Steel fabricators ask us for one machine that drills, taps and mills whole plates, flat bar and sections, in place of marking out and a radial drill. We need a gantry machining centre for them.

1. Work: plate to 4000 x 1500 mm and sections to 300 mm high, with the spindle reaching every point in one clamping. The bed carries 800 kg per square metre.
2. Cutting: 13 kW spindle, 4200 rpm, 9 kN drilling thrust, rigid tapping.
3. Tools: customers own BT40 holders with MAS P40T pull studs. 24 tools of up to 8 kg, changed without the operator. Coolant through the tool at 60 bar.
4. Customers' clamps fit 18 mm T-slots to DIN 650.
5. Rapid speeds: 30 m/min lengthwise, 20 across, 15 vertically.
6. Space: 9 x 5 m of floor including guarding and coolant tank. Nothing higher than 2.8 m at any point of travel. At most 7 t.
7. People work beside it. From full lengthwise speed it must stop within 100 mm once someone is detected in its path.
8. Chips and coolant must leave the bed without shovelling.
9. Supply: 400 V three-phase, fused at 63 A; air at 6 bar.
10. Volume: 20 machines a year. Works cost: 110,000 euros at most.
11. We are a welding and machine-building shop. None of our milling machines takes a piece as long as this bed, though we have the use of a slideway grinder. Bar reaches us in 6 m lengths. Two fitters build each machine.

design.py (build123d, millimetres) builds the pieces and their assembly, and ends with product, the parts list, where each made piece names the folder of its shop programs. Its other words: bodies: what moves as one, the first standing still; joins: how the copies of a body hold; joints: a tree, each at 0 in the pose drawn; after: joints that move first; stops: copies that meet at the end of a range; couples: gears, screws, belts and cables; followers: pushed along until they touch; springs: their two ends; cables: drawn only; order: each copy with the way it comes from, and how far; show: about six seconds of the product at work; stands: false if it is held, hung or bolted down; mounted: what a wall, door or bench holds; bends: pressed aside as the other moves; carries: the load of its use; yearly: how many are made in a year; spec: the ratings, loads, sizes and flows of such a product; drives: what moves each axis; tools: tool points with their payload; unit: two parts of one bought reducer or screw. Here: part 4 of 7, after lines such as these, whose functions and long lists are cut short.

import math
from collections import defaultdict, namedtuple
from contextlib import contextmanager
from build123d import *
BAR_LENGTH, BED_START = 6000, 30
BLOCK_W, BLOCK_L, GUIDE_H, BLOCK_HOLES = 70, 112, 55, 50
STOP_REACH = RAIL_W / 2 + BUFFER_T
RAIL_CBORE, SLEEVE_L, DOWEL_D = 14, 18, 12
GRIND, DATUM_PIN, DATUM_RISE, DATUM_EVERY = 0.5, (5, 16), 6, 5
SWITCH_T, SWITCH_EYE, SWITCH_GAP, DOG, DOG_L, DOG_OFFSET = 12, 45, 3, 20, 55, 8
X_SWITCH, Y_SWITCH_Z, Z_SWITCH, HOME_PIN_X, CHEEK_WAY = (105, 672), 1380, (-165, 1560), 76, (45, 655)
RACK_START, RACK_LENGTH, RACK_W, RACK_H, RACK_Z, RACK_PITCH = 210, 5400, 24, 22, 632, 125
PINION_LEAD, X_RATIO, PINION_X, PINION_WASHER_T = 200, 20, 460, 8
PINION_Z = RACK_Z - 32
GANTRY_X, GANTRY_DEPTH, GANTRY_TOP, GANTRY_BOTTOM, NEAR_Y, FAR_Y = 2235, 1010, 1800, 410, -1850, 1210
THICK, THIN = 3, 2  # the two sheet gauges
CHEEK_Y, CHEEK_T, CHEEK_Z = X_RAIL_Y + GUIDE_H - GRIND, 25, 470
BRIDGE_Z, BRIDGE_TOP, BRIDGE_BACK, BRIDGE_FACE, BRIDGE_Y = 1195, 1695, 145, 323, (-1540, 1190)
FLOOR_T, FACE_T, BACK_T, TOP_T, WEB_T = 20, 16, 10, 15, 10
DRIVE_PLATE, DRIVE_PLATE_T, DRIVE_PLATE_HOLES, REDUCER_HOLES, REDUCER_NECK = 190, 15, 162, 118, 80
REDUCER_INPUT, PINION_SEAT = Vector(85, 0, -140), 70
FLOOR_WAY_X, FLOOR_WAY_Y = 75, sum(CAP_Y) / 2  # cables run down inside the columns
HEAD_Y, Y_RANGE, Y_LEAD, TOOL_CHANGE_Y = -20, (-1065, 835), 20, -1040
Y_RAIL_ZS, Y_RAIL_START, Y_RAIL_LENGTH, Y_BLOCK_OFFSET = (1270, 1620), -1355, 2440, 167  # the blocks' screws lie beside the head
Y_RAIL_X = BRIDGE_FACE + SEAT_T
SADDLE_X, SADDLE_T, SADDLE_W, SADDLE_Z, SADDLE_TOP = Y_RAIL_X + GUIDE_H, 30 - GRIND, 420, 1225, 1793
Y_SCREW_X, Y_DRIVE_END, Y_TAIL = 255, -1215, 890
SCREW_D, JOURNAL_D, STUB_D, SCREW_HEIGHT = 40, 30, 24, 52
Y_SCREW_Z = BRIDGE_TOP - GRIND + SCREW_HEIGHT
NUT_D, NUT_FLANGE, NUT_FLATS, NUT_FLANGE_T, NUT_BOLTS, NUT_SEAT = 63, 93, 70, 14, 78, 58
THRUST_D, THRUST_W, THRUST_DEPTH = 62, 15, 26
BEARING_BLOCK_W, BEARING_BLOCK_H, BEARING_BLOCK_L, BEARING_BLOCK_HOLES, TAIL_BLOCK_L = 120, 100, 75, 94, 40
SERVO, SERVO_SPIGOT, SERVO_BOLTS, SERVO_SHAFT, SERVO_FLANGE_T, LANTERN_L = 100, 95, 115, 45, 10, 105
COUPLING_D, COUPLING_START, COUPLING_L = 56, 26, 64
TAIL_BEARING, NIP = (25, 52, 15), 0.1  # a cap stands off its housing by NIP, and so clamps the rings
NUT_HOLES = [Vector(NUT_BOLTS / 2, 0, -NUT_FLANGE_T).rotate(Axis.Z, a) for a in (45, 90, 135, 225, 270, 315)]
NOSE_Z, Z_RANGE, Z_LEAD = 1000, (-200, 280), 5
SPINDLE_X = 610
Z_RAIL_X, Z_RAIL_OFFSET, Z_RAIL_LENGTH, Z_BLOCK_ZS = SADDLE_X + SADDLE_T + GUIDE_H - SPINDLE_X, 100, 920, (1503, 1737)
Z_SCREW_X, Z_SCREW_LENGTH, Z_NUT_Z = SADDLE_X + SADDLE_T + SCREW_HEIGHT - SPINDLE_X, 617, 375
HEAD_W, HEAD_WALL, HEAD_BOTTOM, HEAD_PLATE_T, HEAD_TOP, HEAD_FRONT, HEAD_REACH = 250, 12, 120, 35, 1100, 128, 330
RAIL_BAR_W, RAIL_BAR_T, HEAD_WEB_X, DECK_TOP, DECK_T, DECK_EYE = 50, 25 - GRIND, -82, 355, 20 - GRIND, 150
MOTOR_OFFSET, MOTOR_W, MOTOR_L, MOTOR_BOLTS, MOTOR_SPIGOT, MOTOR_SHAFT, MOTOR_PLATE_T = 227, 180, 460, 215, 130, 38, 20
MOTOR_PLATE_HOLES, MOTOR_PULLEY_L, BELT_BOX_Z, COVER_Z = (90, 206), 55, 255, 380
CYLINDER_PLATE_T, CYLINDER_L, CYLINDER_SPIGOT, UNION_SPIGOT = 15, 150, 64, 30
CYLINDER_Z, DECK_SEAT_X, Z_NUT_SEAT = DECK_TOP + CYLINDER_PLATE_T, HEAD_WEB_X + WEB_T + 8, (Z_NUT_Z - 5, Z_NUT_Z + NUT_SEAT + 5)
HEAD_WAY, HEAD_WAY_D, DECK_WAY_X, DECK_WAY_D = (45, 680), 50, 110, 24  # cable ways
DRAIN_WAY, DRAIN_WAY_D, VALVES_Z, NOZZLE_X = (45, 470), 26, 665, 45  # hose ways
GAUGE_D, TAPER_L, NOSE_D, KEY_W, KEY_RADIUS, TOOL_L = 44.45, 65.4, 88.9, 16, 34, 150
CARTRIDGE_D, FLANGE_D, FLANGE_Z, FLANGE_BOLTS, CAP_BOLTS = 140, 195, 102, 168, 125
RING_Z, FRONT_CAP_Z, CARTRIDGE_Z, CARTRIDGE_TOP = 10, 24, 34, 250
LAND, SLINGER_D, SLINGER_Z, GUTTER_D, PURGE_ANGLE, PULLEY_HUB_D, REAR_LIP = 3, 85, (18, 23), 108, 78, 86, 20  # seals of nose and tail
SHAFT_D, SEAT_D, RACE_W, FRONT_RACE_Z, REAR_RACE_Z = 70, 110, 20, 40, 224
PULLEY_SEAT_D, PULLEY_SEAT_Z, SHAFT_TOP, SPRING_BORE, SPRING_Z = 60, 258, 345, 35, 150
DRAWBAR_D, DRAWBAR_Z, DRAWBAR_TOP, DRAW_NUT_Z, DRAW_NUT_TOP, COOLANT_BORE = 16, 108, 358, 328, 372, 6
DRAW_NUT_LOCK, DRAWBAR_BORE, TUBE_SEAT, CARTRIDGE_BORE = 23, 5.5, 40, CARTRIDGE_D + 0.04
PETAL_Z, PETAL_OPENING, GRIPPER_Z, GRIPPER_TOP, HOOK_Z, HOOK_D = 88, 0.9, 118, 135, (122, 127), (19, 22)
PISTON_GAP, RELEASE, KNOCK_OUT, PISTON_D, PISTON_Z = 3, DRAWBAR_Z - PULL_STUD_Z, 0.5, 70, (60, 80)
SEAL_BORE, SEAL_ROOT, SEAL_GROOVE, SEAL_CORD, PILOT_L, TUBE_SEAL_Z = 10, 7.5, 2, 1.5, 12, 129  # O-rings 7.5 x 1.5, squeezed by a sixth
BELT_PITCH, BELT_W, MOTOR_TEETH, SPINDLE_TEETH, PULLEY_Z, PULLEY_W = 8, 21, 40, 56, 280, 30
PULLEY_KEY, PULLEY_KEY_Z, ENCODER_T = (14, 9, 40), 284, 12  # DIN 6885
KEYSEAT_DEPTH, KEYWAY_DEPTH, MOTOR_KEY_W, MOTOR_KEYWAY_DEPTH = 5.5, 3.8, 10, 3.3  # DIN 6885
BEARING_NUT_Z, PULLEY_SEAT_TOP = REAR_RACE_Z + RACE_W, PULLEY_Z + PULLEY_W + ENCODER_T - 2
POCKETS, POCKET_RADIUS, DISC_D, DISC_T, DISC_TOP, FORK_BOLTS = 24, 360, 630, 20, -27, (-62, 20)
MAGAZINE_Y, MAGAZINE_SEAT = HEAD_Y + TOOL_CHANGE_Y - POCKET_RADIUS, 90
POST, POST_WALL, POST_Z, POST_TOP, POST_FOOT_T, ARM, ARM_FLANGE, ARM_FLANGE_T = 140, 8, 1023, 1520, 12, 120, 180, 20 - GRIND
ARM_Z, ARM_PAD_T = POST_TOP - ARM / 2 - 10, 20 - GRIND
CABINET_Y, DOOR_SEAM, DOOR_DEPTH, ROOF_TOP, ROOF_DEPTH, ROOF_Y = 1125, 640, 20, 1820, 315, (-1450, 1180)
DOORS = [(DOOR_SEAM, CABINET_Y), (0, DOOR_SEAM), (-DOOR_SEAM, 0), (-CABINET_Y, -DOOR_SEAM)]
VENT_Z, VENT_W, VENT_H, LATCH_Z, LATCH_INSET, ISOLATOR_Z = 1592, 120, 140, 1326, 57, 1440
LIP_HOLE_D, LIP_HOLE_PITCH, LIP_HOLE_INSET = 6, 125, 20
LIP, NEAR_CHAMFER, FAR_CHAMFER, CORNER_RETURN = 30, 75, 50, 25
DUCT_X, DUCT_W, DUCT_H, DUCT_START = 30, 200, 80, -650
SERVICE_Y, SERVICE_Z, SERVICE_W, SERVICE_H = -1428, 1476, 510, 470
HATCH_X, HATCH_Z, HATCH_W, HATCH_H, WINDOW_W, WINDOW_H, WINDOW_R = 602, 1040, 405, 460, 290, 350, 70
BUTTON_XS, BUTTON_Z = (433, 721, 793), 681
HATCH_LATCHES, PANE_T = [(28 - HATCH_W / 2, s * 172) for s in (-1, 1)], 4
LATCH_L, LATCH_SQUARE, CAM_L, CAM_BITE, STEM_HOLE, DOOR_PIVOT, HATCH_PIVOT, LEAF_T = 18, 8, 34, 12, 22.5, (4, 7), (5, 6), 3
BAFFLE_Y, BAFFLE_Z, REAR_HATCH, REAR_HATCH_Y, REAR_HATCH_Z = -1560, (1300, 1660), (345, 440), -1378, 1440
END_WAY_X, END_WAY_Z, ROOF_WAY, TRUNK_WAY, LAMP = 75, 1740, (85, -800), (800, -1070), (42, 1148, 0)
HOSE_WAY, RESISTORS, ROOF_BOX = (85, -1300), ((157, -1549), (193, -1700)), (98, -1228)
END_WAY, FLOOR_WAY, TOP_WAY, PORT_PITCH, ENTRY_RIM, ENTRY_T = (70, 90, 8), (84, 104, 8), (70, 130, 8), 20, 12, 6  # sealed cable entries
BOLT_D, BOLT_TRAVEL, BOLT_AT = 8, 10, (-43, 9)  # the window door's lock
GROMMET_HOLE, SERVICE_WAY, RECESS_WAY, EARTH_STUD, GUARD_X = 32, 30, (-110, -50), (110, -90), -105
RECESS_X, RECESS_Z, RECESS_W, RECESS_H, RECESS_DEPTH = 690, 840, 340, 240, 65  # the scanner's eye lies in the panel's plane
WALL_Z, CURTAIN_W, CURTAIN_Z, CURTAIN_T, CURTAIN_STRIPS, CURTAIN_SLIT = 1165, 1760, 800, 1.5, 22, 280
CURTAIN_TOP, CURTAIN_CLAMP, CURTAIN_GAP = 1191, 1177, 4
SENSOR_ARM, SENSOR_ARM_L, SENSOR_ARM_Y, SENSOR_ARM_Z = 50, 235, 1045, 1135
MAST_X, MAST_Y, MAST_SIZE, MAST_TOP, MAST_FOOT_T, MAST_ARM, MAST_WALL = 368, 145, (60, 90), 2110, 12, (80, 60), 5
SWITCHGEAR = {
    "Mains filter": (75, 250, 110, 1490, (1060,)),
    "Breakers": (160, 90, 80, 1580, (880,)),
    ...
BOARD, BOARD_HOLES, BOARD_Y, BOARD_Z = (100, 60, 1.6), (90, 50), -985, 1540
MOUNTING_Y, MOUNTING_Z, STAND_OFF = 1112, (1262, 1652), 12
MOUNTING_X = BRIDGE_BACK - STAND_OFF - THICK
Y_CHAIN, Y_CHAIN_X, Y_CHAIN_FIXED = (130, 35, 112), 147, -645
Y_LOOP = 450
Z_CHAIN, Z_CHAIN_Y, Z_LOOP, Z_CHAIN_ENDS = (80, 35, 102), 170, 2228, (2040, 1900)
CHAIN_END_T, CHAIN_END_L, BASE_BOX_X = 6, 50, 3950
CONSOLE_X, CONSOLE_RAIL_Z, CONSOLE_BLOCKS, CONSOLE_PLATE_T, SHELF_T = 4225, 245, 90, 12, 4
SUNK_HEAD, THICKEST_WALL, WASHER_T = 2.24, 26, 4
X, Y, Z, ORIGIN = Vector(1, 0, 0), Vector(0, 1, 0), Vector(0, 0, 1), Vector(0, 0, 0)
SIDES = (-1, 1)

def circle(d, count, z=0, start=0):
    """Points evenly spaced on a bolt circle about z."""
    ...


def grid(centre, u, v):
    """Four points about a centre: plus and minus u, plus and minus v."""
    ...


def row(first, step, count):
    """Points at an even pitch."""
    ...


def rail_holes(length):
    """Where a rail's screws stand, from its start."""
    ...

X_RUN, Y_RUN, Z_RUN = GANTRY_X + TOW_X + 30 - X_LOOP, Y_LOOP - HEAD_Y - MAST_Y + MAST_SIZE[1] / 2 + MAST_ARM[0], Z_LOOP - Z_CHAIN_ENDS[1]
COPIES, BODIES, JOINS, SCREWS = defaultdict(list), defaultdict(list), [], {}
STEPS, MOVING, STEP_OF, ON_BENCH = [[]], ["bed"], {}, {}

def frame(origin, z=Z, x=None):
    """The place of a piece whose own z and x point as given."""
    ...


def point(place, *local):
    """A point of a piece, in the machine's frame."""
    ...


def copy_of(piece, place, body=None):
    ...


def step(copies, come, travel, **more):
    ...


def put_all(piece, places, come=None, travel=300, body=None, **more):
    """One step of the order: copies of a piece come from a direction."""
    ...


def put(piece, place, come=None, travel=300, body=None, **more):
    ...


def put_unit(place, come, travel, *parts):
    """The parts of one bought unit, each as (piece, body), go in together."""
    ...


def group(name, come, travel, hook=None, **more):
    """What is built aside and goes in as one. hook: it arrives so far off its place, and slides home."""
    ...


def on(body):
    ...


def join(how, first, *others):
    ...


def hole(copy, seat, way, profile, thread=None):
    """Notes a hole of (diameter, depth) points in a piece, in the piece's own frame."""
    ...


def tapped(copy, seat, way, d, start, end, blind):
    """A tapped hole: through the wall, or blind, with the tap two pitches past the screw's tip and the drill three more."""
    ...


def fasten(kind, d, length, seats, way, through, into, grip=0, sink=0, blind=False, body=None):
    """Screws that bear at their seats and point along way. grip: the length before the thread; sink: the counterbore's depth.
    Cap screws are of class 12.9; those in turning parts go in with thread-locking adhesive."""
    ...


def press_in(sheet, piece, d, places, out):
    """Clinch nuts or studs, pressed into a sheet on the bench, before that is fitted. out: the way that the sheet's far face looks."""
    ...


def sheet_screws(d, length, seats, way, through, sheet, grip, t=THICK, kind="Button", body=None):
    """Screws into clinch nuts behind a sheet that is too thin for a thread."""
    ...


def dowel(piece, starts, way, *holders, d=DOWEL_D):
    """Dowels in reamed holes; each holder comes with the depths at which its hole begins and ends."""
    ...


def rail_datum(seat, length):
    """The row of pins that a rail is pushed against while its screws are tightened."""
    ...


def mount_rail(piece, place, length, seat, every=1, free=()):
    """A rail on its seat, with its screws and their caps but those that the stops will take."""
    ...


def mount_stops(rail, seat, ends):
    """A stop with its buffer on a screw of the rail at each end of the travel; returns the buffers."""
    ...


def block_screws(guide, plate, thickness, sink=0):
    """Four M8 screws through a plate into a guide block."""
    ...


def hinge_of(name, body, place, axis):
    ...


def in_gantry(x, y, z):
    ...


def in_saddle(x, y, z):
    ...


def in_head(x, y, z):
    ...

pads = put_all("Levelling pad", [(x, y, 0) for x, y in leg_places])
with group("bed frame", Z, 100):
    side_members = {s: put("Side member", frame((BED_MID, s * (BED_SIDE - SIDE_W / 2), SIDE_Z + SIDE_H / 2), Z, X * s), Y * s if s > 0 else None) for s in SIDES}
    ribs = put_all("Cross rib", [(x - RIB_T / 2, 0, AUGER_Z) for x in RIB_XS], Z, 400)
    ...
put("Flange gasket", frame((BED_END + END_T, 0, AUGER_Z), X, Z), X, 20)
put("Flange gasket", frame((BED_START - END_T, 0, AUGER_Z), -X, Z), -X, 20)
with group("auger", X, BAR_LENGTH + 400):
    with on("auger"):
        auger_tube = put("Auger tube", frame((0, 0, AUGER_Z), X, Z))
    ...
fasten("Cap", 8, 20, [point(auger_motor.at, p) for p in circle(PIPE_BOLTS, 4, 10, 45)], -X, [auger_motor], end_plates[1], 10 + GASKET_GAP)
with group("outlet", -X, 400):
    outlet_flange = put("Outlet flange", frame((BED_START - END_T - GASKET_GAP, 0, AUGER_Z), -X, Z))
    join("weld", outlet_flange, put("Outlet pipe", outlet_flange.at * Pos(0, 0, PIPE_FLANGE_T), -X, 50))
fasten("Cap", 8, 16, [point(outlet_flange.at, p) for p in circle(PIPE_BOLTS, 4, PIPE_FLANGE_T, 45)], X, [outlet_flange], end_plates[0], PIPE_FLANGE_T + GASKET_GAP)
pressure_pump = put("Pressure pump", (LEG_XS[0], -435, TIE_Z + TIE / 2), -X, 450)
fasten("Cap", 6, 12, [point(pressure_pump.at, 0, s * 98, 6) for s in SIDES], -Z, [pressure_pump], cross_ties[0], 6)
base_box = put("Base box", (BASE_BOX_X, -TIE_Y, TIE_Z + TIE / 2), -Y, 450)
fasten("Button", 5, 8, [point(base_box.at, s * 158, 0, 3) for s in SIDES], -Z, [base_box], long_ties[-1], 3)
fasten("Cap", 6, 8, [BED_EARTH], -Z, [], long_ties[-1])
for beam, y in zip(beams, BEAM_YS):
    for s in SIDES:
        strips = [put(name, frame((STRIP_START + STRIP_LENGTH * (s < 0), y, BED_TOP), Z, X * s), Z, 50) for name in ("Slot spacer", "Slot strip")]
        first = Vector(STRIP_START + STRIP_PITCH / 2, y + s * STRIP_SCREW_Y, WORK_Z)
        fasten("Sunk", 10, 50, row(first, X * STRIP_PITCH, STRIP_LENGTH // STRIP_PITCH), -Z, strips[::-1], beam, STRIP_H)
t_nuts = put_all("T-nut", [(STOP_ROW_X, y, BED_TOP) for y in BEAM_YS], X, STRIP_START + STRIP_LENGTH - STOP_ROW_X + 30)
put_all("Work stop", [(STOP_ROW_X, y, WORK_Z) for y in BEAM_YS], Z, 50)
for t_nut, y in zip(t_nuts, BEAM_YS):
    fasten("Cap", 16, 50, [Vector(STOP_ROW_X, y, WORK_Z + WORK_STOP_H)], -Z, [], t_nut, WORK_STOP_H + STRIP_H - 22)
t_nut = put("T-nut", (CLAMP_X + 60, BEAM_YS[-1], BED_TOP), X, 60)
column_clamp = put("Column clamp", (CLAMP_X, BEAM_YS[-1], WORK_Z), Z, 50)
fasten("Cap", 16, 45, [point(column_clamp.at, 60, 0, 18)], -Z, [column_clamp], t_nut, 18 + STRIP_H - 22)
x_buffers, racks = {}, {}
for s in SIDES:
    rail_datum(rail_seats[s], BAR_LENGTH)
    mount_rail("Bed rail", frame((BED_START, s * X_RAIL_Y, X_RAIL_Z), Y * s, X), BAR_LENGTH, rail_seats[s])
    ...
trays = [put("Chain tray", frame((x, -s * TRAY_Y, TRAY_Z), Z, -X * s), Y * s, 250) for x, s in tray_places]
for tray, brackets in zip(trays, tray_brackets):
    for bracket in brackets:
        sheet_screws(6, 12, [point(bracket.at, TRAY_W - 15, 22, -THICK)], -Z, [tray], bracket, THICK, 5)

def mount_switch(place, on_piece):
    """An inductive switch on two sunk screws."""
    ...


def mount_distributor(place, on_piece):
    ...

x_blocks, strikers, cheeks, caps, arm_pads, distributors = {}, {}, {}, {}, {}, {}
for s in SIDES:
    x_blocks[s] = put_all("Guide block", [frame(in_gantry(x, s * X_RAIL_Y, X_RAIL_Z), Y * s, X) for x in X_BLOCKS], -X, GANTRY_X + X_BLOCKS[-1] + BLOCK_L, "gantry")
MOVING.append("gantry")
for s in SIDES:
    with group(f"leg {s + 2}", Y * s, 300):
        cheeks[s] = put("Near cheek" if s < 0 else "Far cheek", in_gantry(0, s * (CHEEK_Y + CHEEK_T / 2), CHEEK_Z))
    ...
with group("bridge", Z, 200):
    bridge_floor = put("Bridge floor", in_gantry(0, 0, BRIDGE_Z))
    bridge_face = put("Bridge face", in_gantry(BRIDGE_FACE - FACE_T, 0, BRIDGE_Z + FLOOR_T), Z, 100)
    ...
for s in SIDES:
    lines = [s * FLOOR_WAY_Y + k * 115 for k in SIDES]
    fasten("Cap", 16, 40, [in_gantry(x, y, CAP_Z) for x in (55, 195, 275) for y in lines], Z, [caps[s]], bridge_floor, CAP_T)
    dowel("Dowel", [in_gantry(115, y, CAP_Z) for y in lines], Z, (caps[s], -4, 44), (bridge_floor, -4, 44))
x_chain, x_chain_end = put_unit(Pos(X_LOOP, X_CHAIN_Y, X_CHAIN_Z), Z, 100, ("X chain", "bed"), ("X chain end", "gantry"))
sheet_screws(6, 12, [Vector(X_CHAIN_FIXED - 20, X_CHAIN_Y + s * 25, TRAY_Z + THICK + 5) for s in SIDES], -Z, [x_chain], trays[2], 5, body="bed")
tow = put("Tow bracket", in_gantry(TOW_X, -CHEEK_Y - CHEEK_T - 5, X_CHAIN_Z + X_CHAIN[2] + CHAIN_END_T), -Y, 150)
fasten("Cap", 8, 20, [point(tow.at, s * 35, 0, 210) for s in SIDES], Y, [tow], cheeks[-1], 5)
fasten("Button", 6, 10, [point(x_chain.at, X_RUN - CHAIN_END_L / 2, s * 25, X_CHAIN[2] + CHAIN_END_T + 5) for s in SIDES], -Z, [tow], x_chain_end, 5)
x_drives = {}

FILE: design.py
for s, side in zip(SIDES, ("near", "far")):
    at = frame(in_gantry(PINION_X, s * (CHEEK_Y + CHEEK_T + DRIVE_PLATE_T), PINION_Z), -Y * s, X)
    with group(f"{side} drive", Y * s, 200):
        drive_plate = put("Drive plate", at)
        reducer, output, hub = put_unit(at, Y * s, 130, ("Reducer", "gantry"), ("Reducer output", f"{side} pinion"), ("Reducer input", f"{side} rotor"))
        fasten("Cap", 8, 25, [point(at, p) for p in grid(Z * -12, X * (REDUCER_HOLES / 2), Y * (REDUCER_HOLES / 2))], -Y * s, [reducer], drive_plate, 12)
        with on(f"{side} pinion"):
            pinion = put("Pinion", at * Pos(0, 0, PINION_SEAT), -Y * s, 40)
            washer = put("Pinion washer", at * Pos(0, 0, PINION_SEAT + RACK_W), -Y * s, 20)
            fasten("Sunk", 10, 25, [point(washer.at, 0, 0, PINION_WASHER_T)], Y * s, [washer], output, PINION_WASHER_T, blind=True)
        motor, shaft = put_unit(frame(point(at, REDUCER_INPUT), -X, Y), X, 70, ("Servo", "gantry"), ("Servo shaft", f"{side} rotor"))
        fasten("Cap", 8, 25, [point(motor.at, p) for p in circle(SERVO_BOLTS, 4, -SERVO_FLANGE_T, 45)], -X, [], reducer, SERVO_FLANGE_T, blind=True)
        join("clamp", hub, shaft)
    seats = [point(at, p) for p in grid(Z * -WASHER_T, X * (DRIVE_PLATE_HOLES / 2), Y * (DRIVE_PLATE_HOLES / 2))]
    put_all("Washer M10", [frame(p, -Y * s) for p in seats], Y * s, 20)
    fasten("Cap", 10, 35, seats, -Y * s, [], cheeks[s], DRIVE_PLATE_T + WASHER_T)
    x_drives[side] = dict(rack=racks[s], pinion=pinion, output=output, hub=hub, motor=motor, shaft=shaft)


Y_STOPS = [HEAD_Y + end + s * (Y_BLOCK_OFFSET + BLOCK_L / 2 + STOP_REACH) - Y_RAIL_START for s, end in zip(SIDES, Y_RANGE)]
for seat in y_seats:
    rail_datum(seat, Y_RAIL_LENGTH)
y_rails = [mount_rail("Y rail", seat.at, Y_RAIL_LENGTH, seat, free=Y_STOPS) for seat in y_seats]
y_blocks = put_all("Guide block", [frame(in_saddle(Y_RAIL_X, s * Y_BLOCK_OFFSET, z), X, Y) for z in Y_RAIL_ZS for s in SIDES], Y, Y_RAIL_START + Y_RAIL_LENGTH - HEAD_Y + SADDLE_W, "saddle")
y_buffers = [mount_stops(rail, seat, Y_STOPS) for rail, seat in zip(y_rails, y_seats)]


def driven_end(at, screw, motor, rotor, turn=0):
    """What Y and Z share: thrust bearings, lock nut, coupling, lantern and servo, on a bearing block that is in place.
    The bearings are a push fit: the nut clamps their inner rings, the lantern their outer ones."""
    out = point(at, Z) - at.position
    housing = COPIES["Bearing block"][-1]
    for k in range(2):
        put_unit(at * Pos(0, 0, THRUST_W * k - THRUST_DEPTH), out, 90, ("Thrust inner ring", rotor), ("Thrust outer ring", MOVING[-1]))
    put("Screw lock nut", at * Pos(0, 0, 2 * THRUST_W - THRUST_DEPTH), out, 60, rotor)
    lantern = put("Lantern", at, out, 110)
    coupling = put("Coupling", at * Pos(0, 0, COUPLING_START), out, 90, rotor)
    case, shaft = put_unit(at * Pos(0, 0, LANTERN_L) * Rot(0, 0, turn) * Rot(0, 180, 0), out, 60, (motor, MOVING[-1]), (motor + " shaft", rotor))
    fasten("Cap", 8, 130, [point(at, p) for p in circle(SERVO_BOLTS, 4, LANTERN_L + SERVO_FLANGE_T, 45)], -out, [lantern], housing, LANTERN_L + SERVO_FLANGE_T, blind=True)
    join("clamp", coupling, screw, shaft)
    return case, shaft


def screw_down(housing, depths, into, blind=False):
    """M10 screws, sunk into a bearing or tail block."""
    up = point(housing.at, X) - housing.at.position
    seats = [point(housing.at, BEARING_BLOCK_H - SCREW_HEIGHT - 11, s * BEARING_BLOCK_HOLES / 2, z) for z in depths for s in SIDES]
    fasten("Cap", 10, 100, seats, -up, [housing], into, BEARING_BLOCK_H - 11, 11, blind)


# The carriage is built on the bench, with its Z drive, head and spindle, and hoisted onto the Y blocks
SPINDLE = Pos(in_head(0, 0, 0))
Z_END, Y_END = frame(in_head(Z_SCREW_X, 0, SADDLE_TOP - NOSE_Z), Z, X), frame(in_gantry(Y_SCREW_X, Y_DRIVE_END, Y_SCREW_Z), -Y, Z)

with group("carriage", X, 400), on("saddle"):
    saddle = put("Saddle", in_saddle(SADDLE_X, 0, SADDLE_Z))
    y_bracket = put("Y nut bracket", frame(in_saddle(Y_SCREW_X, -NUT_SEAT / 2, Y_SCREW_Z), Y, Z), -X, 50)
    fasten("Cap", 10, 35, grid(in_saddle(SADDLE_X + SADDLE_T - 11, 0, Y_SCREW_Z), Y * 17, Z * 27), -X, [saddle], y_bracket, SADDLE_T - 11, 11, True)
    y_switch = mount_switch(frame(in_saddle(SADDLE_X, 0, Y_SWITCH_Z), -X, -Z), saddle)
    z_switch = mount_switch(frame(in_saddle(SADDLE_X + SADDLE_T, *Z_SWITCH), X, -Z), saddle)
    saddle_distributor = mount_distributor(frame(in_saddle(SADDLE_X, 45, 1450), -X, Z), saddle)
    Z_DOWELS = [point(Z_END, 15 - SCREW_HEIGHT, s * 25, -50) for s in SIDES]
    dowel("Short dowel", Z_DOWELS, -X, (saddle, 0, 15 + SADDLE_T))
    with group("Z drive", X, 150):
        z_bracket = put("Z nut bracket", in_head(Z_SCREW_X, 0, Z_NUT_Z), body="head")
        z_screw, z_nut = step([copy_of("Z ball screw", Z_END, "Z screw"), copy_of("Z ball nut", z_bracket.at, "head")], -Z, 520)
        fasten("Cap", 8, 30, [point(z_nut.at, p) for p in NUT_HOLES], Z, [], z_bracket, NUT_FLANGE_T, blind=True, body="head")
        z_housing = put("Bearing block", Z_END, Z, 150)
        z_motor, z_shaft = driven_end(Z_END, z_screw, "Brake servo", "Z screw", 90)
    for start in Z_DOWELS:
        hole(z_housing, start, -X, [(DOWEL_D, -5), (DOWEL_D, 15)])
    screw_down(z_housing, (-35, -62), saddle, True)
    with group("head", X, 250), on("head"):
        head_floor = put("Head floor", in_head(0, 0, HEAD_BOTTOM))
        head_sides = put_all("Head side", [in_head(0, s * (HEAD_W - HEAD_WALL) / 2, 0) for s in SIDES], Z, 100)
        deck_plate = put("Head deck", in_head(0, 0, DECK_TOP), X, 450)
        head_web = put("Head web", in_head(HEAD_WEB_X, 0, 0), X, 250)
        head_back = put("Head back", in_head(HEAD_WEB_X - HEAD_WALL, 0, 0), -X, 50)
        head_tie = put("Head tie", in_head(HEAD_FRONT - 25, 0, HEAD_TOP - HEAD_WALL), Z, 50)
        rail_bars = put_all("Rail bar", [frame(in_head(Z_RAIL_X, s * Z_RAIL_OFFSET, HEAD_BOTTOM), -X, Z) for s in SIDES], -X, 50)
        Z_STOPS = [Z_BLOCK_ZS[0] - BLOCK_L / 2 - Z_RANGE[1] - STOP_REACH - NOSE_Z - HEAD_BOTTOM, Z_BLOCK_ZS[1] + BLOCK_L / 2 - Z_RANGE[0] + STOP_REACH - NOSE_Z - HEAD_BOTTOM]
        z_blocks, z_buffers = [], []
        for s, side, bar in zip(SIDES, head_sides, rail_bars):
            join("weld", side, head_floor, deck_plate, head_web, head_back, head_tie, bar)
            if s < 0:
                dog_zs = [Z_SWITCH[1] - SWITCH_EYE - end - k * DOG_OFFSET - NOSE_Z for k, end in zip(SIDES, Z_RANGE)]
                join("weld", bar, *put_all("Z trip dog", [in_head(Z_RAIL_X, -HEAD_W / 2, z) for z in dog_zs], -Y, 60))
            tapped(bar, point(bar.at, HEAD_TOP - HEAD_BOTTOM, 0, -RAIL_BAR_T / 2), -Z, 12, 0, 20, True)  # for a lifting eye
            rail_datum(bar, Z_RAIL_LENGTH)
            z_rail = mount_rail("Z rail", bar.at, Z_RAIL_LENGTH, bar, free=Z_STOPS)
            z_blocks += put_all("Guide block", [frame(in_head(Z_RAIL_X, s * Z_RAIL_OFFSET, z - NOSE_Z), -X, Z) for z in Z_BLOCK_ZS], Z, 650, "saddle")
            z_buffers += mount_stops(z_rail, bar, Z_STOPS)
    for guide in z_blocks:
        block_screws(guide, saddle, SADDLE_T, 9)
    fasten("Cap", 10, 25, grid(in_head(HEAD_WEB_X + WEB_T, 0, Z_NUT_Z + NUT_SEAT / 2), Y * 45, Z * 18), -X, [head_web], z_bracket, WEB_T - GRIND, blind=True, body="head")
    with on("head"):
        dowel("Short dowel", [in_head(HEAD_WEB_X + WEB_T, s * 45, Z_NUT_Z + NUT_SEAT / 2) for s in SIDES], -X, (head_web, 0, WEB_T), (z_bracket, WEB_T - GRIND, 35))

    # The spindle cartridge: three angular contact bearings in front, a roller bearing behind.
    # Their seats are ground to a transition fit, k5 and H6; the lock nut clamps the inner rings, the two caps the outer ones.
    with group("cartridge", -Z, 300), on("spindle"):
        spindle_shaft = put("Spindle shaft", SPINDLE)
        for k in range(3):
            put_unit(SPINDLE * Pos(0, 0, FRONT_RACE_Z + RACE_W * k), Z, 330, ("Front inner ring", "spindle"), ("Front outer ring", "head"))
        put("Bearing spacer", SPINDLE * Pos(0, 0, FRONT_RACE_Z + 3 * RACE_W), Z, 260)
        cartridge = put("Cartridge", SPINDLE, Z, 330, "head")
        put_unit(SPINDLE * Pos(0, 0, REAR_RACE_Z), Z, 140, ("Rear inner ring", "spindle"), ("Rear outer ring", "head"))
        put("Bearing lock nut", SPINDLE * Pos(0, 0, BEARING_NUT_Z), Z, 120)
        put("Pulley key", SPINDLE * Pos(PULLEY_SEAT_D / 2 - KEYSEAT_DEPTH, 0, PULLEY_KEY_Z), X, 20)
        with on("head"):
            rear_cap = put("Rear cap", SPINDLE * Pos(0, 0, CARTRIDGE_TOP), Z, 120)
            fasten("Cap", 6, 20, [point(SPINDLE, p) for p in circle(CAP_BOLTS, 6, CARTRIDGE_TOP + 8)], -Z, [rear_cap], cartridge, 8, blind=True)
            front_cap = put("Front cap", SPINDLE * Pos(0, 0, FRONT_CAP_Z), -Z, 60)
            front_ring = put("Front ring", SPINDLE * Pos(0, 0, RING_Z), -Z, 40)
            fasten("Cap", 6, 30, [point(SPINDLE, p) for p in circle(CAP_BOLTS, 8, RING_Z + 7)], Z, [front_ring, front_cap], cartridge, CARTRIDGE_Z - RING_Z - 7, 7, True)
        for key in put_all("Drive key", [SPINDLE * Pos(0, s * KEY_RADIUS, 0) for s in SIDES], -Z, 30):
            fasten("Cap", 6, 20, [point(key.at, 0, 0, 6.5 - KEY_W / 2)], Z, [key], spindle_shaft, KEY_W - 6.5, 6.5, True)
        with group("drawbar", Z, 260), on("drawbar"):
            drawbar = put("Drawbar", SPINDLE * Pos(0, 0, DRAWBAR_Z))
            draw_nut = put("Drawbar nut", SPINDLE * Pos(0, 0, DRAW_NUT_Z), Z, 50)
            hole(draw_nut, point(draw_nut.at, 0, SPRING_BORE / 2, DRAW_NUT_LOCK), -Y, [(5, 0), (5, 12)], (5, 0, 10))
            fasten("Grub", 5, 6, [point(draw_nut.at, 0, DRAWBAR_D / 2 + 6, DRAW_NUT_LOCK)], -Y, [], None)
            disc_springs = put("Disc springs", SPINDLE * Pos(0, 0, SPRING_Z), -Z, 250, "spindle")
        with group("gripper", -Z, 150):
            petals = [copy_of("Gripper petal", SPINDLE * Rot(0, 0, 90 * k), "drawbar") for k in range(4)]
            step([copy_of("Gripper", SPINDLE, "drawbar"), *petals, copy_of("Gripper tube", SPINDLE)], None, 0)
            put("O-ring", SPINDLE * Pos(0, 0, TUBE_SEAL_Z), Z, 15)
    with on("head"):
        fasten("Cap", 10, 25, [point(SPINDLE, p) for p in circle(FLANGE_BOLTS, 8, FLANGE_Z + 11, 22.5)], Z, [cartridge], head_floor, HEAD_BOTTOM - FLANGE_Z - 11, 11, True)
        PURGE = X.rotate(Axis.Z, PURGE_ANGLE)
        purge_fitting = put("Purge fitting", frame(point(front_cap.at, PURGE * (CARTRIDGE_D / 2) + Z * 5.5), PURGE), PURGE, 10)
        hole(front_cap, purge_fitting.at.position, -PURGE, [(5, 0), (5, 8), (4.2, 8), (4.2, 24)], (5, 0, 8))
        with on("spindle"):
            spindle_pulley = put("Spindle pulley", SPINDLE * Pos(0, 0, PULLEY_Z), Z, 120)
            put("Encoder wheel", SPINDLE * Pos(0, 0, PULLEY_Z + PULLEY_W), Z, 60)
            put("Pulley lock nut", SPINDLE * Pos(0, 0, PULLEY_Z + PULLEY_W + ENCODER_T), Z, 60)

        # Tool release, coolant feed and the spindle motor
        with group("release", Z, 100):
            cylinder_plate = put("Cylinder plate", in_head(0, 0, DECK_TOP))
            encoder = put("Encoder head", in_head(0, 0, DECK_TOP), -Z, 30)
            fasten("Cap", 4, 25, [in_head(64, s * 6, CYLINDER_Z) for s in SIDES], -Z, [cylinder_plate], encoder, CYLINDER_PLATE_T, blind=True)
            cylinder, piston = put_unit(Pos(in_head(0, 0, CYLINDER_Z)), Z, 30, ("Release cylinder", "head"), ("Release piston", "release"))
            fasten("Cap", 8, 25, grid(in_head(0, 0, CYLINDER_Z + 12), X * 44, Y * 44), -Z, [cylinder], cylinder_plate, 12)
        fasten("Cap", 10, 30, grid(in_head(15, 0, CYLINDER_Z), X * 52, Y * 88), -Z, [cylinder_plate], deck_plate, CYLINDER_PLATE_T)
        dowel("Short dowel", [in_head(15, s * 88, CYLINDER_Z) for s in SIDES], -Z, (cylinder_plate, 0, CYLINDER_PLATE_T), (deck_plate, 0, CYLINDER_PLATE_T + DECK_T))
        join("press", put("Grommet", in_head(DECK_WAY_X, 0, DECK_TOP), Z, 20), deck_plate)
        with group("union", Z, 210):
            union, _ = put_unit(Pos(in_head(0, 0, CYLINDER_Z + CYLINDER_L)), None, 0, ("Rotary union", "head"), ("Union rotor", "drawbar"))
            put("O-ring", in_head(0, 0, DRAWBAR_TOP - PILOT_L / 2), -Z, 15, "drawbar")
        fasten("Cap", 5, 16, [point(union.at, p) for p in circle(62, 4, 6, 45)], -Z, [union], cylinder, 6, blind=True)
        booster = put("Booster", frame(in_head(HEAD_WEB_X + WEB_T, 0, 900), X, Y), X, 250)
        fasten("Cap", 6, 16, [point(booster.at, p) for p in grid(Z * 6, X * 38, Y * 158)], -X, [booster], head_web, 6)
        valves = put("Coolant valves", frame(in_head(HEAD_WEB_X + WEB_T, 0, VALVES_Z), X, Y), X, 250)
        fasten("Cap", 5, 35, [point(valves.at, s * 50, 0, 25) for s in SIDES], -X, [valves], head_web, 25)
        nozzle = put("Flood nozzle", in_head(NOZZLE_X, HEAD_W / 2, HEAD_BOTTOM + HEAD_PLATE_T / 2), Y, 50)
        fasten("Cap", 5, 30, [point(nozzle.at, s * 15, 20, 0) for s in SIDES], -Y, [nozzle], head_floor, 20, blind=True)
        for s, side, name in zip(SIDES, head_sides, ("Head cover", "Head side cover")):
            head_cover = put(name, in_head(0, 0, COVER_Z), X if s < 0 else Y, 300)
            fasten("Button", 5, 10, [in_head(x, s * (HEAD_W / 2 + THIN), z) for x in (-60, 90) for z in (420, 820)], -Y * s, [head_cover], side, THIN)
        chain_bracket = put("Chain bracket", in_head(MAST_X + MAST_SIZE[0] / 2 + 2 * Z_CHAIN[2] + CHAIN_END_T - SPINDLE_X, HEAD_W / 2 + THIN, Z_CHAIN_ENDS[1] - NOSE_Z - 10), Y, 50)
        fasten("Button", 6, 16, [point(chain_bracket.at, 25, 5, z) for z in (14, 46)], -Y, [chain_bracket, head_cover], head_sides[1], 5 + THIN)
        MOTOR = Pos(in_head(MOTOR_OFFSET, 0, DECK_TOP + MOTOR_PLATE_T))
        with group("spindle motor", Z, 150):
            motor_plate = put("Motor plate", in_head(MOTOR_OFFSET, 0, DECK_TOP))
            spindle_motor, spindle_rotor = put_unit(MOTOR, Z, 110, ("Spindle motor", "head"), ("Spindle motor shaft", "spindle rotor"))
            fasten("Cap", 12, 35, [point(MOTOR, p) for p in circle(MOTOR_BOLTS, 4, 18, 45)], -Z, [spindle_motor], motor_plate, 18)
            motor_cover = put("Motor cover", MOTOR * Pos(0, 0, MOTOR_L), Z, 20)
            fasten("Button", 5, 10, [point(motor_cover.at, p) for p in circle(MOTOR_W - 24, 4, THIN)], -Z, [motor_cover], spindle_motor, THIN, blind=True)
            with on("spindle rotor"):
                motor_pulley = put("Motor pulley", in_head(MOTOR_OFFSET, 0, PULLEY_Z), -Z, 70)
                put("Pulley flange", in_head(MOTOR_OFFSET, 0, PULLEY_Z - 5), -Z, 20)
                fasten("Cap", 12, 25, [in_head(MOTOR_OFFSET, 0, PULLEY_Z - 5)], Z, [], spindle_rotor, 5, blind=True)
        belt = put("Belt", in_head(0, 0, PULLEY_Z + (PULLEY_W - BELT_W) / 2), in_place="threaded")  # laid over both pulleys before the lower flange and the release cylinder go on
        seats = grid(MOTOR.position + Z * WASHER_T, X * (MOTOR_PLATE_HOLES[0] / 2), Y * (MOTOR_PLATE_HOLES[1] / 2))
        put_all("Washer M10", [p - Z * WASHER_T for p in seats], Z, 20)
        fasten("Cap", 10, 40, seats, -Z, [], deck_plate, MOTOR_PLATE_T + WASHER_T)
        belt_guard = put("Belt guard", in_head(0, 0, 0), X, 50)
        for s, side in zip(SIDES, head_sides):
            fasten("Button", 5, 10, [in_head(HEAD_REACH + THIN, s * (HEAD_W - HEAD_WALL) / 2, z) for z in (280, 335)], -X, [belt_guard], side, THIN, blind=True)
        # The tool goes in while the piston holds the gripper open in its chamber; then the disc springs draw the petals shut behind its stud
        spread = {petal.name: list(point(petal.at, PETAL_OPENING, 0, -RELEASE - KNOCK_OUT) - petal.at.position) for petal in petals}
        spindle_tool = put("Tool", SPINDLE, -Z, 110, "spindle", aside=spread)
with on("saddle"):
    for guide in y_blocks:
        block_screws(guide, saddle, SADDLE_T, 9)

# The Y drive, on top of the beam
y_screw, y_nut = step([copy_of("Y ball screw", Y_END, "Y screw"), copy_of("Y ball nut", y_bracket.at, "saddle")], -Y, 1100)
fasten("Cap", 8, 30, [point(y_nut.at, p) for p in NUT_HOLES], Y, [], y_bracket, NUT_FLANGE_T, blind=True, body="saddle")
y_housing = put("Bearing block", Y_END, -Y, 150)
screw_down(y_housing, (-35, -62), bridge_top)
y_motor, y_shaft = driven_end(Y_END, y_screw, "Y servo", "Y screw")
TAIL = frame(in_gantry(Y_SCREW_X, Y_TAIL, Y_SCREW_Z), -Y, Z)
inner, _ = put_unit(TAIL * Pos(0, 0, -5 - TAIL_BEARING[2]), Y, 40, ("Tail inner ring", "Y screw"), ("Tail outer ring", "gantry"))
put("Tail washer", inner.at * Pos(0, 0, -WASHER_T), Y, 20, "Y screw")
fasten("Cap", 10, 20, [point(inner.at, 0, 0, -WASHER_T)], -Y, [], y_screw, WASHER_T, blind=True, body="Y screw")
screw_down(put("Tail block", TAIL, Y, 50), (-TAIL_BLOCK_L / 2,), bridge_top)

# The magazine hangs from the beam's near end; its empty fork faces the spindle. Foot and flange are machined after welding.
MAGAZINE = Pos(in_gantry(SPINDLE_X, MAGAZINE_Y, NOSE_Z))
POCKET_PLACES = [MAGAZINE * Rot(0, 0, 90 + 360 * k / POCKETS) * Pos(POCKET_RADIUS, 0, 0) for k in range(POCKETS)]
with group("magazine", -Y, 500):
    post = put("Magazine post", in_gantry(SPINDLE_X, MAGAZINE_Y, POST_Z))
    post_foot = put("Post foot", in_gantry(SPINDLE_X, MAGAZINE_Y, POST_Z - POST_FOOT_T), -Z, 50)
    magazine_arm = put("Magazine arm", in_gantry(BRIDGE_FACE + ARM_PAD_T + ARM_FLANGE_T, MAGAZINE_Y, ARM_Z), -X, 50)
    arm_flange = put("Arm flange", magazine_arm.at * Pos(-ARM_FLANGE_T, 0, 0), -X, 50)
    join("weld", post, post_foot, magazine_arm)
    join("weld", magazine_arm, arm_flange)
    magazine_motor, magazine_flange = put_unit(post_foot.at, -Z, 200, ("Magazine drive", "gantry"), ("Magazine drive flange", "magazine"))
    fasten("Cap", 6, 20, [point(post_foot.at, p) for p in circle(108, 6, -8)], Z, [magazine_motor], post_foot, 8)
    home_switch = mount_switch(frame(in_gantry(SPINDLE_X + POST / 2, MAGAZINE_Y, POST_Z + 32), X, -Z), post)
    with on("magazine"):
        with group("disc", -Z, 50):
            disc = put("Magazine disc", MAGAZINE * Pos(0, 0, DISC_TOP))
            # A screw's head, set to its height and locked, is the home switch's target
            put("Nut M8", disc.at * Pos(HOME_PIN_X, 0, 0), Z, 10)
            fasten("Cap", 8, 25, [point(disc.at, HOME_PIN_X, 0, 13)], -Z, [], disc, 13)
        fasten("Cap", 6, 30, [point(disc.at, p) for p in circle(50, 6, -DISC_T)], Z, [disc], magazine_flange, DISC_T, blind=True)
        forks, fork_springs = zip(*[put_unit(place, Z, 30, ("Fork", None), ("Fork spring", None)) for place in POCKET_PLACES])
        for fork in forks:
            fasten("Cap", 6, 25, [point(fork.at, FORK_BOLTS[0], s * FORK_BOLTS[1], -16) for s in SIDES], -Z, [fork], disc, -16 - DISC_TOP, 7)
        for spring in fork_springs[1:]:
            join("snap", put("Tool", spring.at * Rot(0, 0, 90), point(spring.at, X) - spring.at.position, 70), spring)
fasten("Cap", 12, 35, grid(point(arm_flange.at, ARM_FLANGE_T, 0, 0), Y * 60, Z * 84), -X, [arm_flange], magazine_pad, ARM_FLANGE_T)

# The cabinet
cabinet_back = put("Cabinet back", in_gantry(BRIDGE_BACK - THICK, 0, ROOF_TOP - THIN), -X, 200)
fasten("Button", 6, 12, row(in_gantry(BRIDGE_BACK - THICK, -1000, BRIDGE_TOP - 28), Y * 400, 6), X, [cabinet_back], bridge_back, THICK)
stand_offs = [in_gantry(BRIDGE_BACK, y, z) for y in (-1090, -620, 0, 620, 1090) for z in (MOUNTING_Z[0] + 12, MOUNTING_Z[1] - 12)]
for spacer in put_all("Plate spacer", [frame(p, -X) for p in stand_offs], -X, 20):
    tapped(bridge_back, spacer.at.position, X, 6, 0, 8, False)
mounting_plate = put("Mounting plate", in_gantry(MOUNTING_X, 0, 0), -X, 200)
fasten("Button", 6, 10, [p - X * (STAND_OFF + THICK) for p in stand_offs], X, [mounting_plate], None, THICK)
units = {}
for name, (w, h, depth, z, ys) in SWITCHGEAR.items():
    units[name] = put_all(name, [frame(in_gantry(MOUNTING_X, y, z), -X, -Y) for y in ys], -X, 200)
    for unit in units[name]:
        sheet_screws(5, 10, [point(unit.at, 0, s * (h / 2 + 8), 3) for s in SIDES], X, [unit], mounting_plate, 3)
BOARD_AT = frame(in_gantry(MOUNTING_X - 10, BOARD_Y, BOARD_Z), -X, -Y)
spots = grid(ORIGIN, X * (BOARD_HOLES[0] / 2), Y * (BOARD_HOLES[1] / 2))
for spacer in put_all("Board spacer", [BOARD_AT * Pos(p - Z * 10) for p in spots], -X, 20):
    tapped(mounting_plate, spacer.at.position, X, 3, 0, 6, False)
board = put("Interface board", BOARD_AT, -X, 150)
fasten("Cap", 3, 6, [point(BOARD_AT, p + Z * BOARD[2]) for p in spots], X, [], None)


def mount_entry(piece, place, way, wall, t=0):
    """A cable entry plate over its way, in sheet of thickness t or in plate; returns it with its free membranes, from the middle outward."""
    out = point(place, Z) - place.position
    plate = put(piece, place, out, 20)
    seats = [point(place, p) for p in grid(Z * ENTRY_T, X * ((way[0] + ENTRY_RIM) / 2), Y * ((way[1] + ENTRY_RIM) / 2))]
    if t:
        sheet_screws(4, 12, seats, -out, [plate], wall, ENTRY_T, t)
    else:
        fasten("Button", 4, 12, seats, -out, [plate], wall, ENTRY_T, blind=True)
    columns, rows = ([PORT_PITCH * (k - (size // PORT_PITCH - 1) / 2) for k in range(size // PORT_PITCH)] for size in way[:2])
    return plate, sorted([(u, v) for u in columns for v in rows], key=lambda port: math.hypot(*port))


floor_entries, end_entries = {}, {}
for s, side in zip(SIDES, ("Near", "Far")):
    floor_entries[s] = mount_entry(f"{side} floor entry", Pos(in_gantry(FLOOR_WAY_X, s * FLOOR_WAY_Y, BRIDGE_Z + FLOOR_T)), FLOOR_WAY, bridge_floor)
with group("cabinet frame", -X, 200):
    cabinet_frame = put("Cabinet frame", in_gantry(0, 0, BRIDGE_Z))
    cabinet_ends = put_all("Cabinet end", [in_gantry(THICK, s * (CABINET_Y - THICK / 2), BRIDGE_Z + FLOOR_T) for s in SIDES], X, 100)
    join("weld", cabinet_frame, *cabinet_ends)
    for s, side, end in zip(SIDES, ("Near", "Far"), cabinet_ends):
        end_entries[s] = mount_entry(f"{side} end entry", frame(in_gantry(END_WAY_X, s * (CABINET_Y - THICK), END_WAY_Z), -Y * s, X), END_WAY, end, THICK)
fasten("Sunk", 4, 10, [in_gantry(0, (y0 + y1) / 2 + k * 170, BRIDGE_Z + FLOOR_T / 2) for y0, y1 in DOORS for k in (-1, 0, 1)], X, [cabinet_frame], bridge_floor, THICK, blind=True)


def hang_curtain(x, out, holder, t):
    """A curtain under its clamp bar, on a face that looks along out."""
    curtain = put("Curtain", frame(in_gantry(x, 0, CURTAIN_Z), out, Z.cross(out)), out, 30)
    bar = put("Curtain bar", curtain.at * Pos(0, CURTAIN_CLAMP - CURTAIN_Z, CURTAIN_T), out, 30)
    sheet_screws(5, 12, row(point(bar.at, 0, 0, 4) - Y * 840, Y * 240, 8), -out, [bar, curtain], holder, 4 + CURTAIN_T, t)
    return curtain


curtain_angle = put("Curtain angle", frame(in_gantry(20, -CURTAIN_W / 2, BRIDGE_Z), -Z, Y), -Z, 50)
fasten("Button", 6, 12, row(in_gantry(38, -780, BRIDGE_Z - THICK), Y * 390, 5), Z, [curtain_angle], bridge_floor, THICK)
curtains = [hang_curtain(20, -X, curtain_angle, THICK)]


def portal(s):
    """The portal panel of one side with its deflector."""
    panel = put("Portal panel", frame(in_gantry(THICK / 2, s * CHEEK_Y, GANTRY_BOTTOM), Z, X * s), -Y * s, 50)
    join("weld", panel, put("Far deflector" if s > 0 else "Near deflector", in_gantry(0, s * (CHEEK_Y + THIN), 745), -X, 50))
    return panel


def panel_device(piece, place, t):
    """A device with an M22 stem, and its nut behind a panel."""
    out = point(place, Z) - place.position
    device = put(piece, place, out, 45)
    put("Panel nut", place * Pos(0, 0, -t - 6), -out, 45)
    return device


# The two housings are welded and powder coated, then slid on from the sides
portals, rear_panels = {}, {}
HATCH = frame(in_gantry(HATCH_X, NEAR_Y, HATCH_Z), -Y, X)
with group("near housing", -Y, 1000):
    near_side = put("Near side panel", in_gantry(0, NEAR_Y, GANTRY_BOTTOM))
    near_floor = put("Near floor", in_gantry(THICK, NEAR_Y + THICK, GANTRY_BOTTOM), -Z, 50)
    rear_panels[-1] = put("Near rear panel", in_gantry(GANTRY_DEPTH, -CHEEK_Y, GANTRY_BOTTOM), X, 50)
    baffle = put("Baffle", in_gantry(THICK, BAFFLE_Y, BAFFLE_Z[0]), -X, 50)
    near_front = put("Near front panel", in_gantry(0, -CABINET_Y, GANTRY_BOTTOM), -X, 50)
    portals[-1] = portal(-1)
    join("weld", near_front, near_side, near_floor, baffle, portals[-1])
    join("weld", rear_panels[-1], near_side, near_floor, baffle)
    join("weld", near_side, near_floor)
    join("glue", near_floor, put("Trunk trim", in_gantry(*TRUNK_WAY, GANTRY_BOTTOM + THICK), Z, 10))
    stop_button, *buttons = [panel_device(name, frame(in_gantry(x, NEAR_Y, BUTTON_Z), -Y, X), THICK) for name, x in zip(("Stop button", "Push button", "Push button"), BUTTON_XS)]
    guard_switch, guard_bolt = put_unit(frame(point(HATCH, GUARD_X, HATCH_H / 2 + 10, -THICK), Y, -X), Y, 200, ("Guard switch", "gantry"), ("Guard bolt", "guard bolt"))
    fasten("Button", 4, 10, [point(guard_switch.at, s * 20, 0, -THICK) for s in SIDES], Y, [near_side], guard_switch, THICK, blind=True)
with group("far housing", Y, 600):
    far_side = rear_panels[1] = put("Far side panel", in_gantry(0, FAR_Y, GANTRY_BOTTOM))
    recess = put("Scanner recess", in_gantry(RECESS_X, FAR_Y - THICK, RECESS_Z), -Y, 50)
    for s in SIDES:
        join("weld", put("Recess side", recess.at * Pos(s * (RECESS_W - THICK) / 2, 0, 0), X * s, 30), recess, far_side)
    portals[1] = portal(1)
    join("weld", far_side, recess, portals[1])
for s in SIDES:
    edge = s * (CHEEK_Y + CHEEK_T / 2)
    fasten("Button", 6, 16, [in_gantry(0, edge, z) for z in (490, 690, 890, 1140)], X, [portals[s]], cheeks[s], THICK, blind=True)
    fasten("Button", 6, 16, [in_gantry(GANTRY_DEPTH, edge, z) for z in (490, 555, 620)], -X, [rear_panels[s]], cheeks[s], THICK, blind=True)
near_roof = put("Near roof", in_gantry(0, NEAR_Y, GANTRY_TOP), Z, 50)
sheet_screws(5, 8, row(in_gantry(LIP_HOLE_INSET, ROOF_Y[0] - 30, GANTRY_TOP + THICK), -Y * LIP_HOLE_PITCH, 3), -Z, [near_roof], near_front, THICK)
sheet_screws(5, 8, row(in_gantry(NEAR_CHAMFER + 35, NEAR_Y + LIP_HOLE_INSET, GANTRY_TOP + THICK), X * (LIP_HOLE_PITCH - 25), 3), -Z, [near_roof], near_side, THICK)
fasten("Button", 6, 12, [in_gantry(0, y, BRIDGE_Z + FLOOR_T / 2) for y in (-1220, -1500)], X, [near_front], bridge_floor, THICK, blind=True)
fasten("Button", 6, 12, [in_gantry(0, CABINET_Y + 15, BRIDGE_Z + FLOOR_T / 2)], X, [far_side], bridge_floor, THICK, blind=True)
rear_wall = put("Rear wall", in_gantry(GANTRY_DEPTH + THIN, 0, WALL_Z), X, 100)
for s in SIDES:
    sheet_screws(5, 8, row(in_gantry(GANTRY_DEPTH + THIN, s * (CHEEK_Y + LIP / 2), WALL_Z + 60), Z * 255, 3), -X, [rear_wall], rear_panels[s], THIN)
curtains.append(hang_curtain(GANTRY_DEPTH + THIN, X, rear_wall, THIN))
rear_hatch = put("Rear hatch", in_gantry(GANTRY_DEPTH, REAR_HATCH_Y, REAR_HATCH_Z), X, 30)
sheet_screws(5, 8, grid(point(rear_hatch.at, THICK, 0, 0), Y * 120, Z * (REAR_HATCH[1] / 2 + 13)), -X, [rear_hatch], rear_panels[-1], THICK)
join("snap", recess, put("Panel grommet", frame(point(recess.at, RECESS_WAY[0], THICK - RECESS_DEPTH, RECESS_WAY[1]), Y), Y, 10))
scanner = put("Laser scanner", recess.at * Pos(0, THICK - RECESS_DEPTH, -95), Y, 150)
sheet_screws(5, 10, [point(scanner.at, s * 60, 5, 45) for s in SIDES], -Y, [scanner], recess, 5)

# Service plate and window door
with group("service plate", -X, 50):
    service_plate = put("Service plate", frame(in_gantry(0, SERVICE_Y, SERVICE_Z), -X, -Y))
    join("snap", service_plate, put("Panel grommet", service_plate.at * Pos(0, SERVICE_WAY, THICK), -X, 10))
    services = {}
    for name, x, y, lug_x, lug_y in (("Lubrication pump", 37, 144, 75, 48), ("Air unit", -118, -76, 34, 0), ("Pressure switch", 12, -106, 39, 0)):
        services[name] = put(name, service_plate.at * Pos(x, y, THICK), -X, 30)
        sheet_screws(5, 8, [point(services[name].at, s * lug_x, lug_y, 3) for s in SIDES], X, [services[name]], service_plate, 3)
seats = [point(service_plate.at, x * (SERVICE_W / 2 - 12), y * (SERVICE_H / 2 - 12), THICK) for x in (-1, 0, 1) for y in (-1, 0, 1) if x or y]
sheet_screws(5, 8, seats, X, [service_plate], near_front, THICK)
DOOR_JOINTS = []

def latch(place, t, cam):
    """A quarter-turn latch in the door that is being built, with its cam along the place's x; returns its joint's name."""
    name, out = f"latch {len(COPIES['Latch housing']) + 1}", point(place, Z) - place.position
    housing, insert = put_unit(place, out, 30, ("Latch housing", MOVING[-1]), ("Latch insert", name))
    put("Panel nut", place * Pos(0, 0, -t - 6), -out, 30)
    put(cam, place, -out, 30, name)
    fasten("Button", 5, 10, [point(place, 0, 0, -LATCH_L - 3)], out, [], insert, 0.5, blind=True, body=name)
    DOOR_JOINTS.append({**hinge_of(name, MOVING[-1], place, out), "range": [0, 90], "holds_by": [insert.name, housing.name]})
    return name


# The window door swings out once its bolt is drawn and its latches are turned
with group("window door", -Y, 50, hook=X * (CAM_BITE + 2), aside={guard_bolt.name: list(Z * BOLT_TRAVEL)}), on("window door"):
    window_door = put("Window door", HATCH)
    pane = put("Window pane", HATCH * Pos(0, 0, THICK), -Y, 20)
    window_frame = put("Window frame", HATCH * Pos(0, 0, THICK + PANE_T), -Y, 20)
    face = Z * (2 * THICK + PANE_T)
    seats = [*grid(face, X * 55, Y * (WINDOW_H / 2 - 11)), *grid(face, X * (WINDOW_W / 2 - 11), Y * 80)]
    sheet_screws(4, 12, [point(HATCH, p) for p in seats], Y, [window_frame, pane], window_door, THICK + PANE_T)
    keeper = put("Guard keeper", frame(point(HATCH, GUARD_X, HATCH_H / 2 - 35, 0), Y, X), Y, 20)
    fasten("Button", 4, 10, [point(keeper.at, s * 20, 0, -THICK) for s in SIDES], Y, [window_door], keeper, THICK, blind=True)
    opened = {latch(HATCH * Pos(*p, THICK) * Rot(0, 0, 180), THICK, "Window cam"): 90 for p in HATCH_LATCHES}
for s in SIDES:
    hinge, leaf = put_unit(HATCH * Pos(HATCH_W / 2 + HATCH_PIVOT[0], s * 140, HATCH_PIVOT[1]), -Y, 20, ("Window hinge", "gantry"), ("Window hinge leaf", "window door"))
    sheet_screws(4, 8, [point(leaf.at, -35, k * 18, 0) for k in SIDES], Y, [leaf], window_door, LEAF_T, body="window door")
    sheet_screws(4, 8, [point(hinge.at, 14, k * 18, LEAF_T - HATCH_PIVOT[1]) for k in SIDES], Y, [hinge], near_side, LEAF_T)
DOOR_JOINTS.append({**hinge_of("window door", "gantry", hinge.at, Z), "range": [0, 90], "after": {"guard bolt": BOLT_TRAVEL, **opened}, "holds_by": "hand"})

# A light barrier runs 200 ahead of the gantry in each direction of travel
beam_sensors = {}
for x, out in ((0, -X), (GANTRY_DEPTH, X)):
    for s in SIDES:
        at = frame(in_gantry(x, s * SENSOR_ARM_Y, SENSOR_ARM_Z), out, Z.cross(out))
        with group(f"sensor arm {len(beam_sensors) + 1}", out, 50):
            arm_foot = put("Sensor arm foot", at)
            sensor_arm = put("Sensor arm", frame(point(at, 0, 0, THICK), out, -Y * s), out, 30)
            join("weld", sensor_arm, arm_foot, put("Arm flag" if s > 0 and not x else "Arm cap", at * Pos(0, 0, THICK + SENSOR_ARM_L), out, 30))
            beam_sensors[x, s] = put("Beam sensor", frame(point(sensor_arm.at, SENSOR_ARM / 2, 0, SENSOR_ARM_L - 35), -Y * s), -Y * s, 40)
            hole(sensor_arm, beam_sensors[x, s].at.position, Y * s, [(12, 0), (12, 2 * THICK)])
        seats = [point(at, p) for p in grid(Z * THICK, X * (SENSOR_ARM / 2 + 9), Y * 18)]
        if x:
            sheet_screws(6, 12, seats, -out, [arm_foot], rear_panels[s], THICK)
        else:
            fasten("Button", 6, 16, seats, -out, [arm_foot, portals[s]], arm_pads[s], 2 * THICK)

# The roof, and the cabinet's doors, which swing up
with group("roof", Z, 50):
    roof = put("Roof", in_gantry(0, 0, ROOF_TOP))
    duct = put("Duct", in_gantry(DUCT_X, DUCT_START, ROOF_TOP), Z, 50)
    join("weld", duct, roof, put("Duct end", in_gantry(DUCT_X, ROOF_Y[0] + THIN, ROOF_TOP), -Y, 30))
    join("glue", roof, put("Hose trim", frame(in_gantry(*HOSE_WAY, ROOF_TOP - THIN), -Z, X), -Z, 10))
    roof_entry = mount_entry("Roof entry", frame(in_gantry(*ROOF_WAY, ROOF_TOP - THIN), -Z, X), TOP_WAY, roof, THIN)
    lamp = panel_device("Signal lamp", roof.at * Pos(LAMP), THIN)
sheet_screws(5, 8, row(in_gantry(230, -500, ROOF_TOP), Y * 400, 5), -Z, [roof], cabinet_back, THIN)
roof_box = put("Roof box", frame(in_gantry(*ROOF_BOX, ROOF_TOP + DUCT_H), Z, Y), Z, 30)
sheet_screws(5, 8, [point(roof_box.at, s * 195.5, 0, 3) for s in SIDES], -Z, [roof_box], duct, 3, THIN)
resistors = put_all("Braking resistor", [in_gantry(x, y, GANTRY_TOP + THICK) for x, y in RESISTORS], Z, 50)
for resistor in resistors:
    sheet_screws(5, 8, grid(point(resistor.at, 0, 0, 3), X * 88, Y * 35), -Z, [resistor], near_roof, 3)
fans, earth_studs = [], []
for (y0, y1), name in zip(DOORS, ("Isolator door", "Wide door", "Wide door", "Narrow door")):
    y, body = (y0 + y1) / 2, f"door {len(fans) + 1}"
    with group(body, -X, 80, hook=Z * (CAM_BITE + 2)), on(body):
        panel = put(name, in_gantry(0, y, ROOF_TOP))
        join("glue", panel, put("Wide door seal" if name == "Wide door" else "Narrow door seal", panel.at, X, 30))
        fans.append(put("Filter fan", frame(in_gantry(-DOOR_DEPTH, y, VENT_Z), -X, -Y), -X, 40))
        sheet_screws(4, 10, [point(fans[-1].at, p) for p in grid(Z * 5, X * (VENT_W / 2 - 6), Y * (VENT_H / 2 - 8))], X, [fans[-1]], panel, 5, THIN)
        if name == "Isolator door":
            isolator = put("Isolator", frame(in_gantry(-DOOR_DEPTH, y, ISOLATOR_Z), -X, -Y), -X, 50)
            sheet_screws(4, 10, [point(isolator.at, p) for p in grid(Z * 5, X * 26, Y * 26)], X, [isolator], panel, 5, THIN)
        press_in(panel, "Earth stud", 5, [point(panel.at, -DOOR_DEPTH, *EARTH_STUD)], X)
        earth_studs.append(COPIES["Earth stud"][-1])
        put("Nut M5", earth_studs[-1].at * Pos(0, 0, THIN), X, 12)
        opened = {latch(frame(in_gantry(-DOOR_DEPTH, y + s * ((y1 - y0) / 2 - LATCH_INSET), LATCH_Z), -X, -Z), THIN, "Door cam"): 90 for s in SIDES}
    hinge, leaf = put_unit(Pos(in_gantry(DOOR_PIVOT[0], y, ROOF_TOP + DOOR_PIVOT[1])), Z, 20, ("Door hinge", "gantry"), ("Door hinge leaf", body))
    sheet_screws(4, 8, row(in_gantry(-9, y - 170, ROOF_TOP + LEAF_T), Y * 170, 3), -Z, [leaf], panel, LEAF_T, THIN, body=body)
    sheet_screws(4, 10, row(in_gantry(20, y - 170, ROOF_TOP + LEAF_T), Y * 170, 3), -Z, [hinge, roof], cabinet_frame, LEAF_T + THIN)
    DOOR_JOINTS.append({**hinge_of(body, "gantry", hinge.at, Y), "range": [0, 90], "after": opened, "holds_by": [leaf.name, hinge.name]})

# The mast on the saddle, and the Y and Z chains
y_chain, y_chain_end = put_unit(frame(in_gantry(Y_CHAIN_X, Y_LOOP, ROOF_TOP + Y_CHAIN[2]), Z, -Y), Z, 50, ("Y chain", "gantry"), ("Y chain end", "saddle"))
sheet_screws(5, 12, [in_gantry(Y_CHAIN_X + x, Y_CHAIN_FIXED + 20, ROOF_TOP + 5) for x in (18, 46)], -Z, [y_chain, roof], cabinet_back, 5 + THIN)
with on("saddle"):
    saddle_cover = put("Saddle cover", in_saddle(SADDLE_X + 2, -SADDLE_W / 2 - THIN, SADDLE_TOP - 340), -Y, 80)
    fasten("Button", 5, 10, [in_saddle(SADDLE_X + SADDLE_T / 2, -SADDLE_W / 2 - THIN, z) for z in (1490, 1760)], Y, [saddle_cover], saddle, THIN, blind=True)
    with group("mast", Z, 100):
        mast_foot = put("Mast foot", in_saddle(MAST_X, MAST_Y, SADDLE_TOP))
        mast = put("Mast", mast_foot.at * Pos(0, 0, MAST_FOOT_T), Z, 30)
        mast_arm = put("Mast arm", in_saddle(Y_CHAIN_X - Y_CHAIN[0] / 2, MAST_Y - (MAST_SIZE[1] + MAST_ARM[0]) / 2, MAST_TOP - MAST_ARM[1] / 2), -Y, 30)
        join("weld", mast, mast_foot, mast_arm)
    fasten("Cap", 8, 25, [point(mast_foot.at, 42, s * 35, MAST_FOOT_T) for s in SIDES], -Z, [mast_foot], saddle, MAST_FOOT_T, blind=True)
    fasten("Button", 5, 12, [point(y_chain.at, Y_RUN - x, Y_CHAIN[0] / 2 + 22, Y_CHAIN[2] + 0.1) for x in (16, 38)], Z, [y_chain_end], mast_arm, CHAIN_END_T - 0.1)
    saddle_box = put("Saddle box", mast_arm.at * Pos(128, 0, MAST_ARM[1] / 2), Z, 30)
    fasten("Button", 5, 8, [point(saddle_box.at, s * 120.5, 0, 3) for s in SIDES], -Z, [saddle_box], mast_arm, 3)
    z_chain, z_chain_end = put_unit(frame(in_saddle(MAST_X + MAST_SIZE[0] / 2 + Z_CHAIN[2], Z_CHAIN_Y, Z_LOOP), X, -Z), Y, 100, ("Z chain", "saddle"), ("Z chain end", "head"))
    fasten("Button", 5, 10, [in_saddle(MAST_X + MAST_SIZE[0] / 2 + 5, Z_CHAIN_Y + y, Z_CHAIN_ENDS[0] + 20) for y in (-22, 4)], -X, [z_chain], mast, 5)
fasten("Button", 5, 10, [point(chain_bracket.at, 5, Z_CHAIN_Y + s * 20 - HEAD_W / 2 - THIN, 30) for s in SIDES], -X, [chain_bracket], z_chain_end, 5, body="head")
MOVING.pop()

# The console runs on its own rail along the far legs
CONSOLE_STOPS = [rail_holes(BAR_LENGTH)[k] for k in (0, -1)]
CONSOLE_RANGE = [BED_START + x - s * (STOP_REACH + BLOCK_L / 2 + CONSOLE_BLOCKS) - CONSOLE_X for s, x in zip(SIDES, CONSOLE_STOPS)]
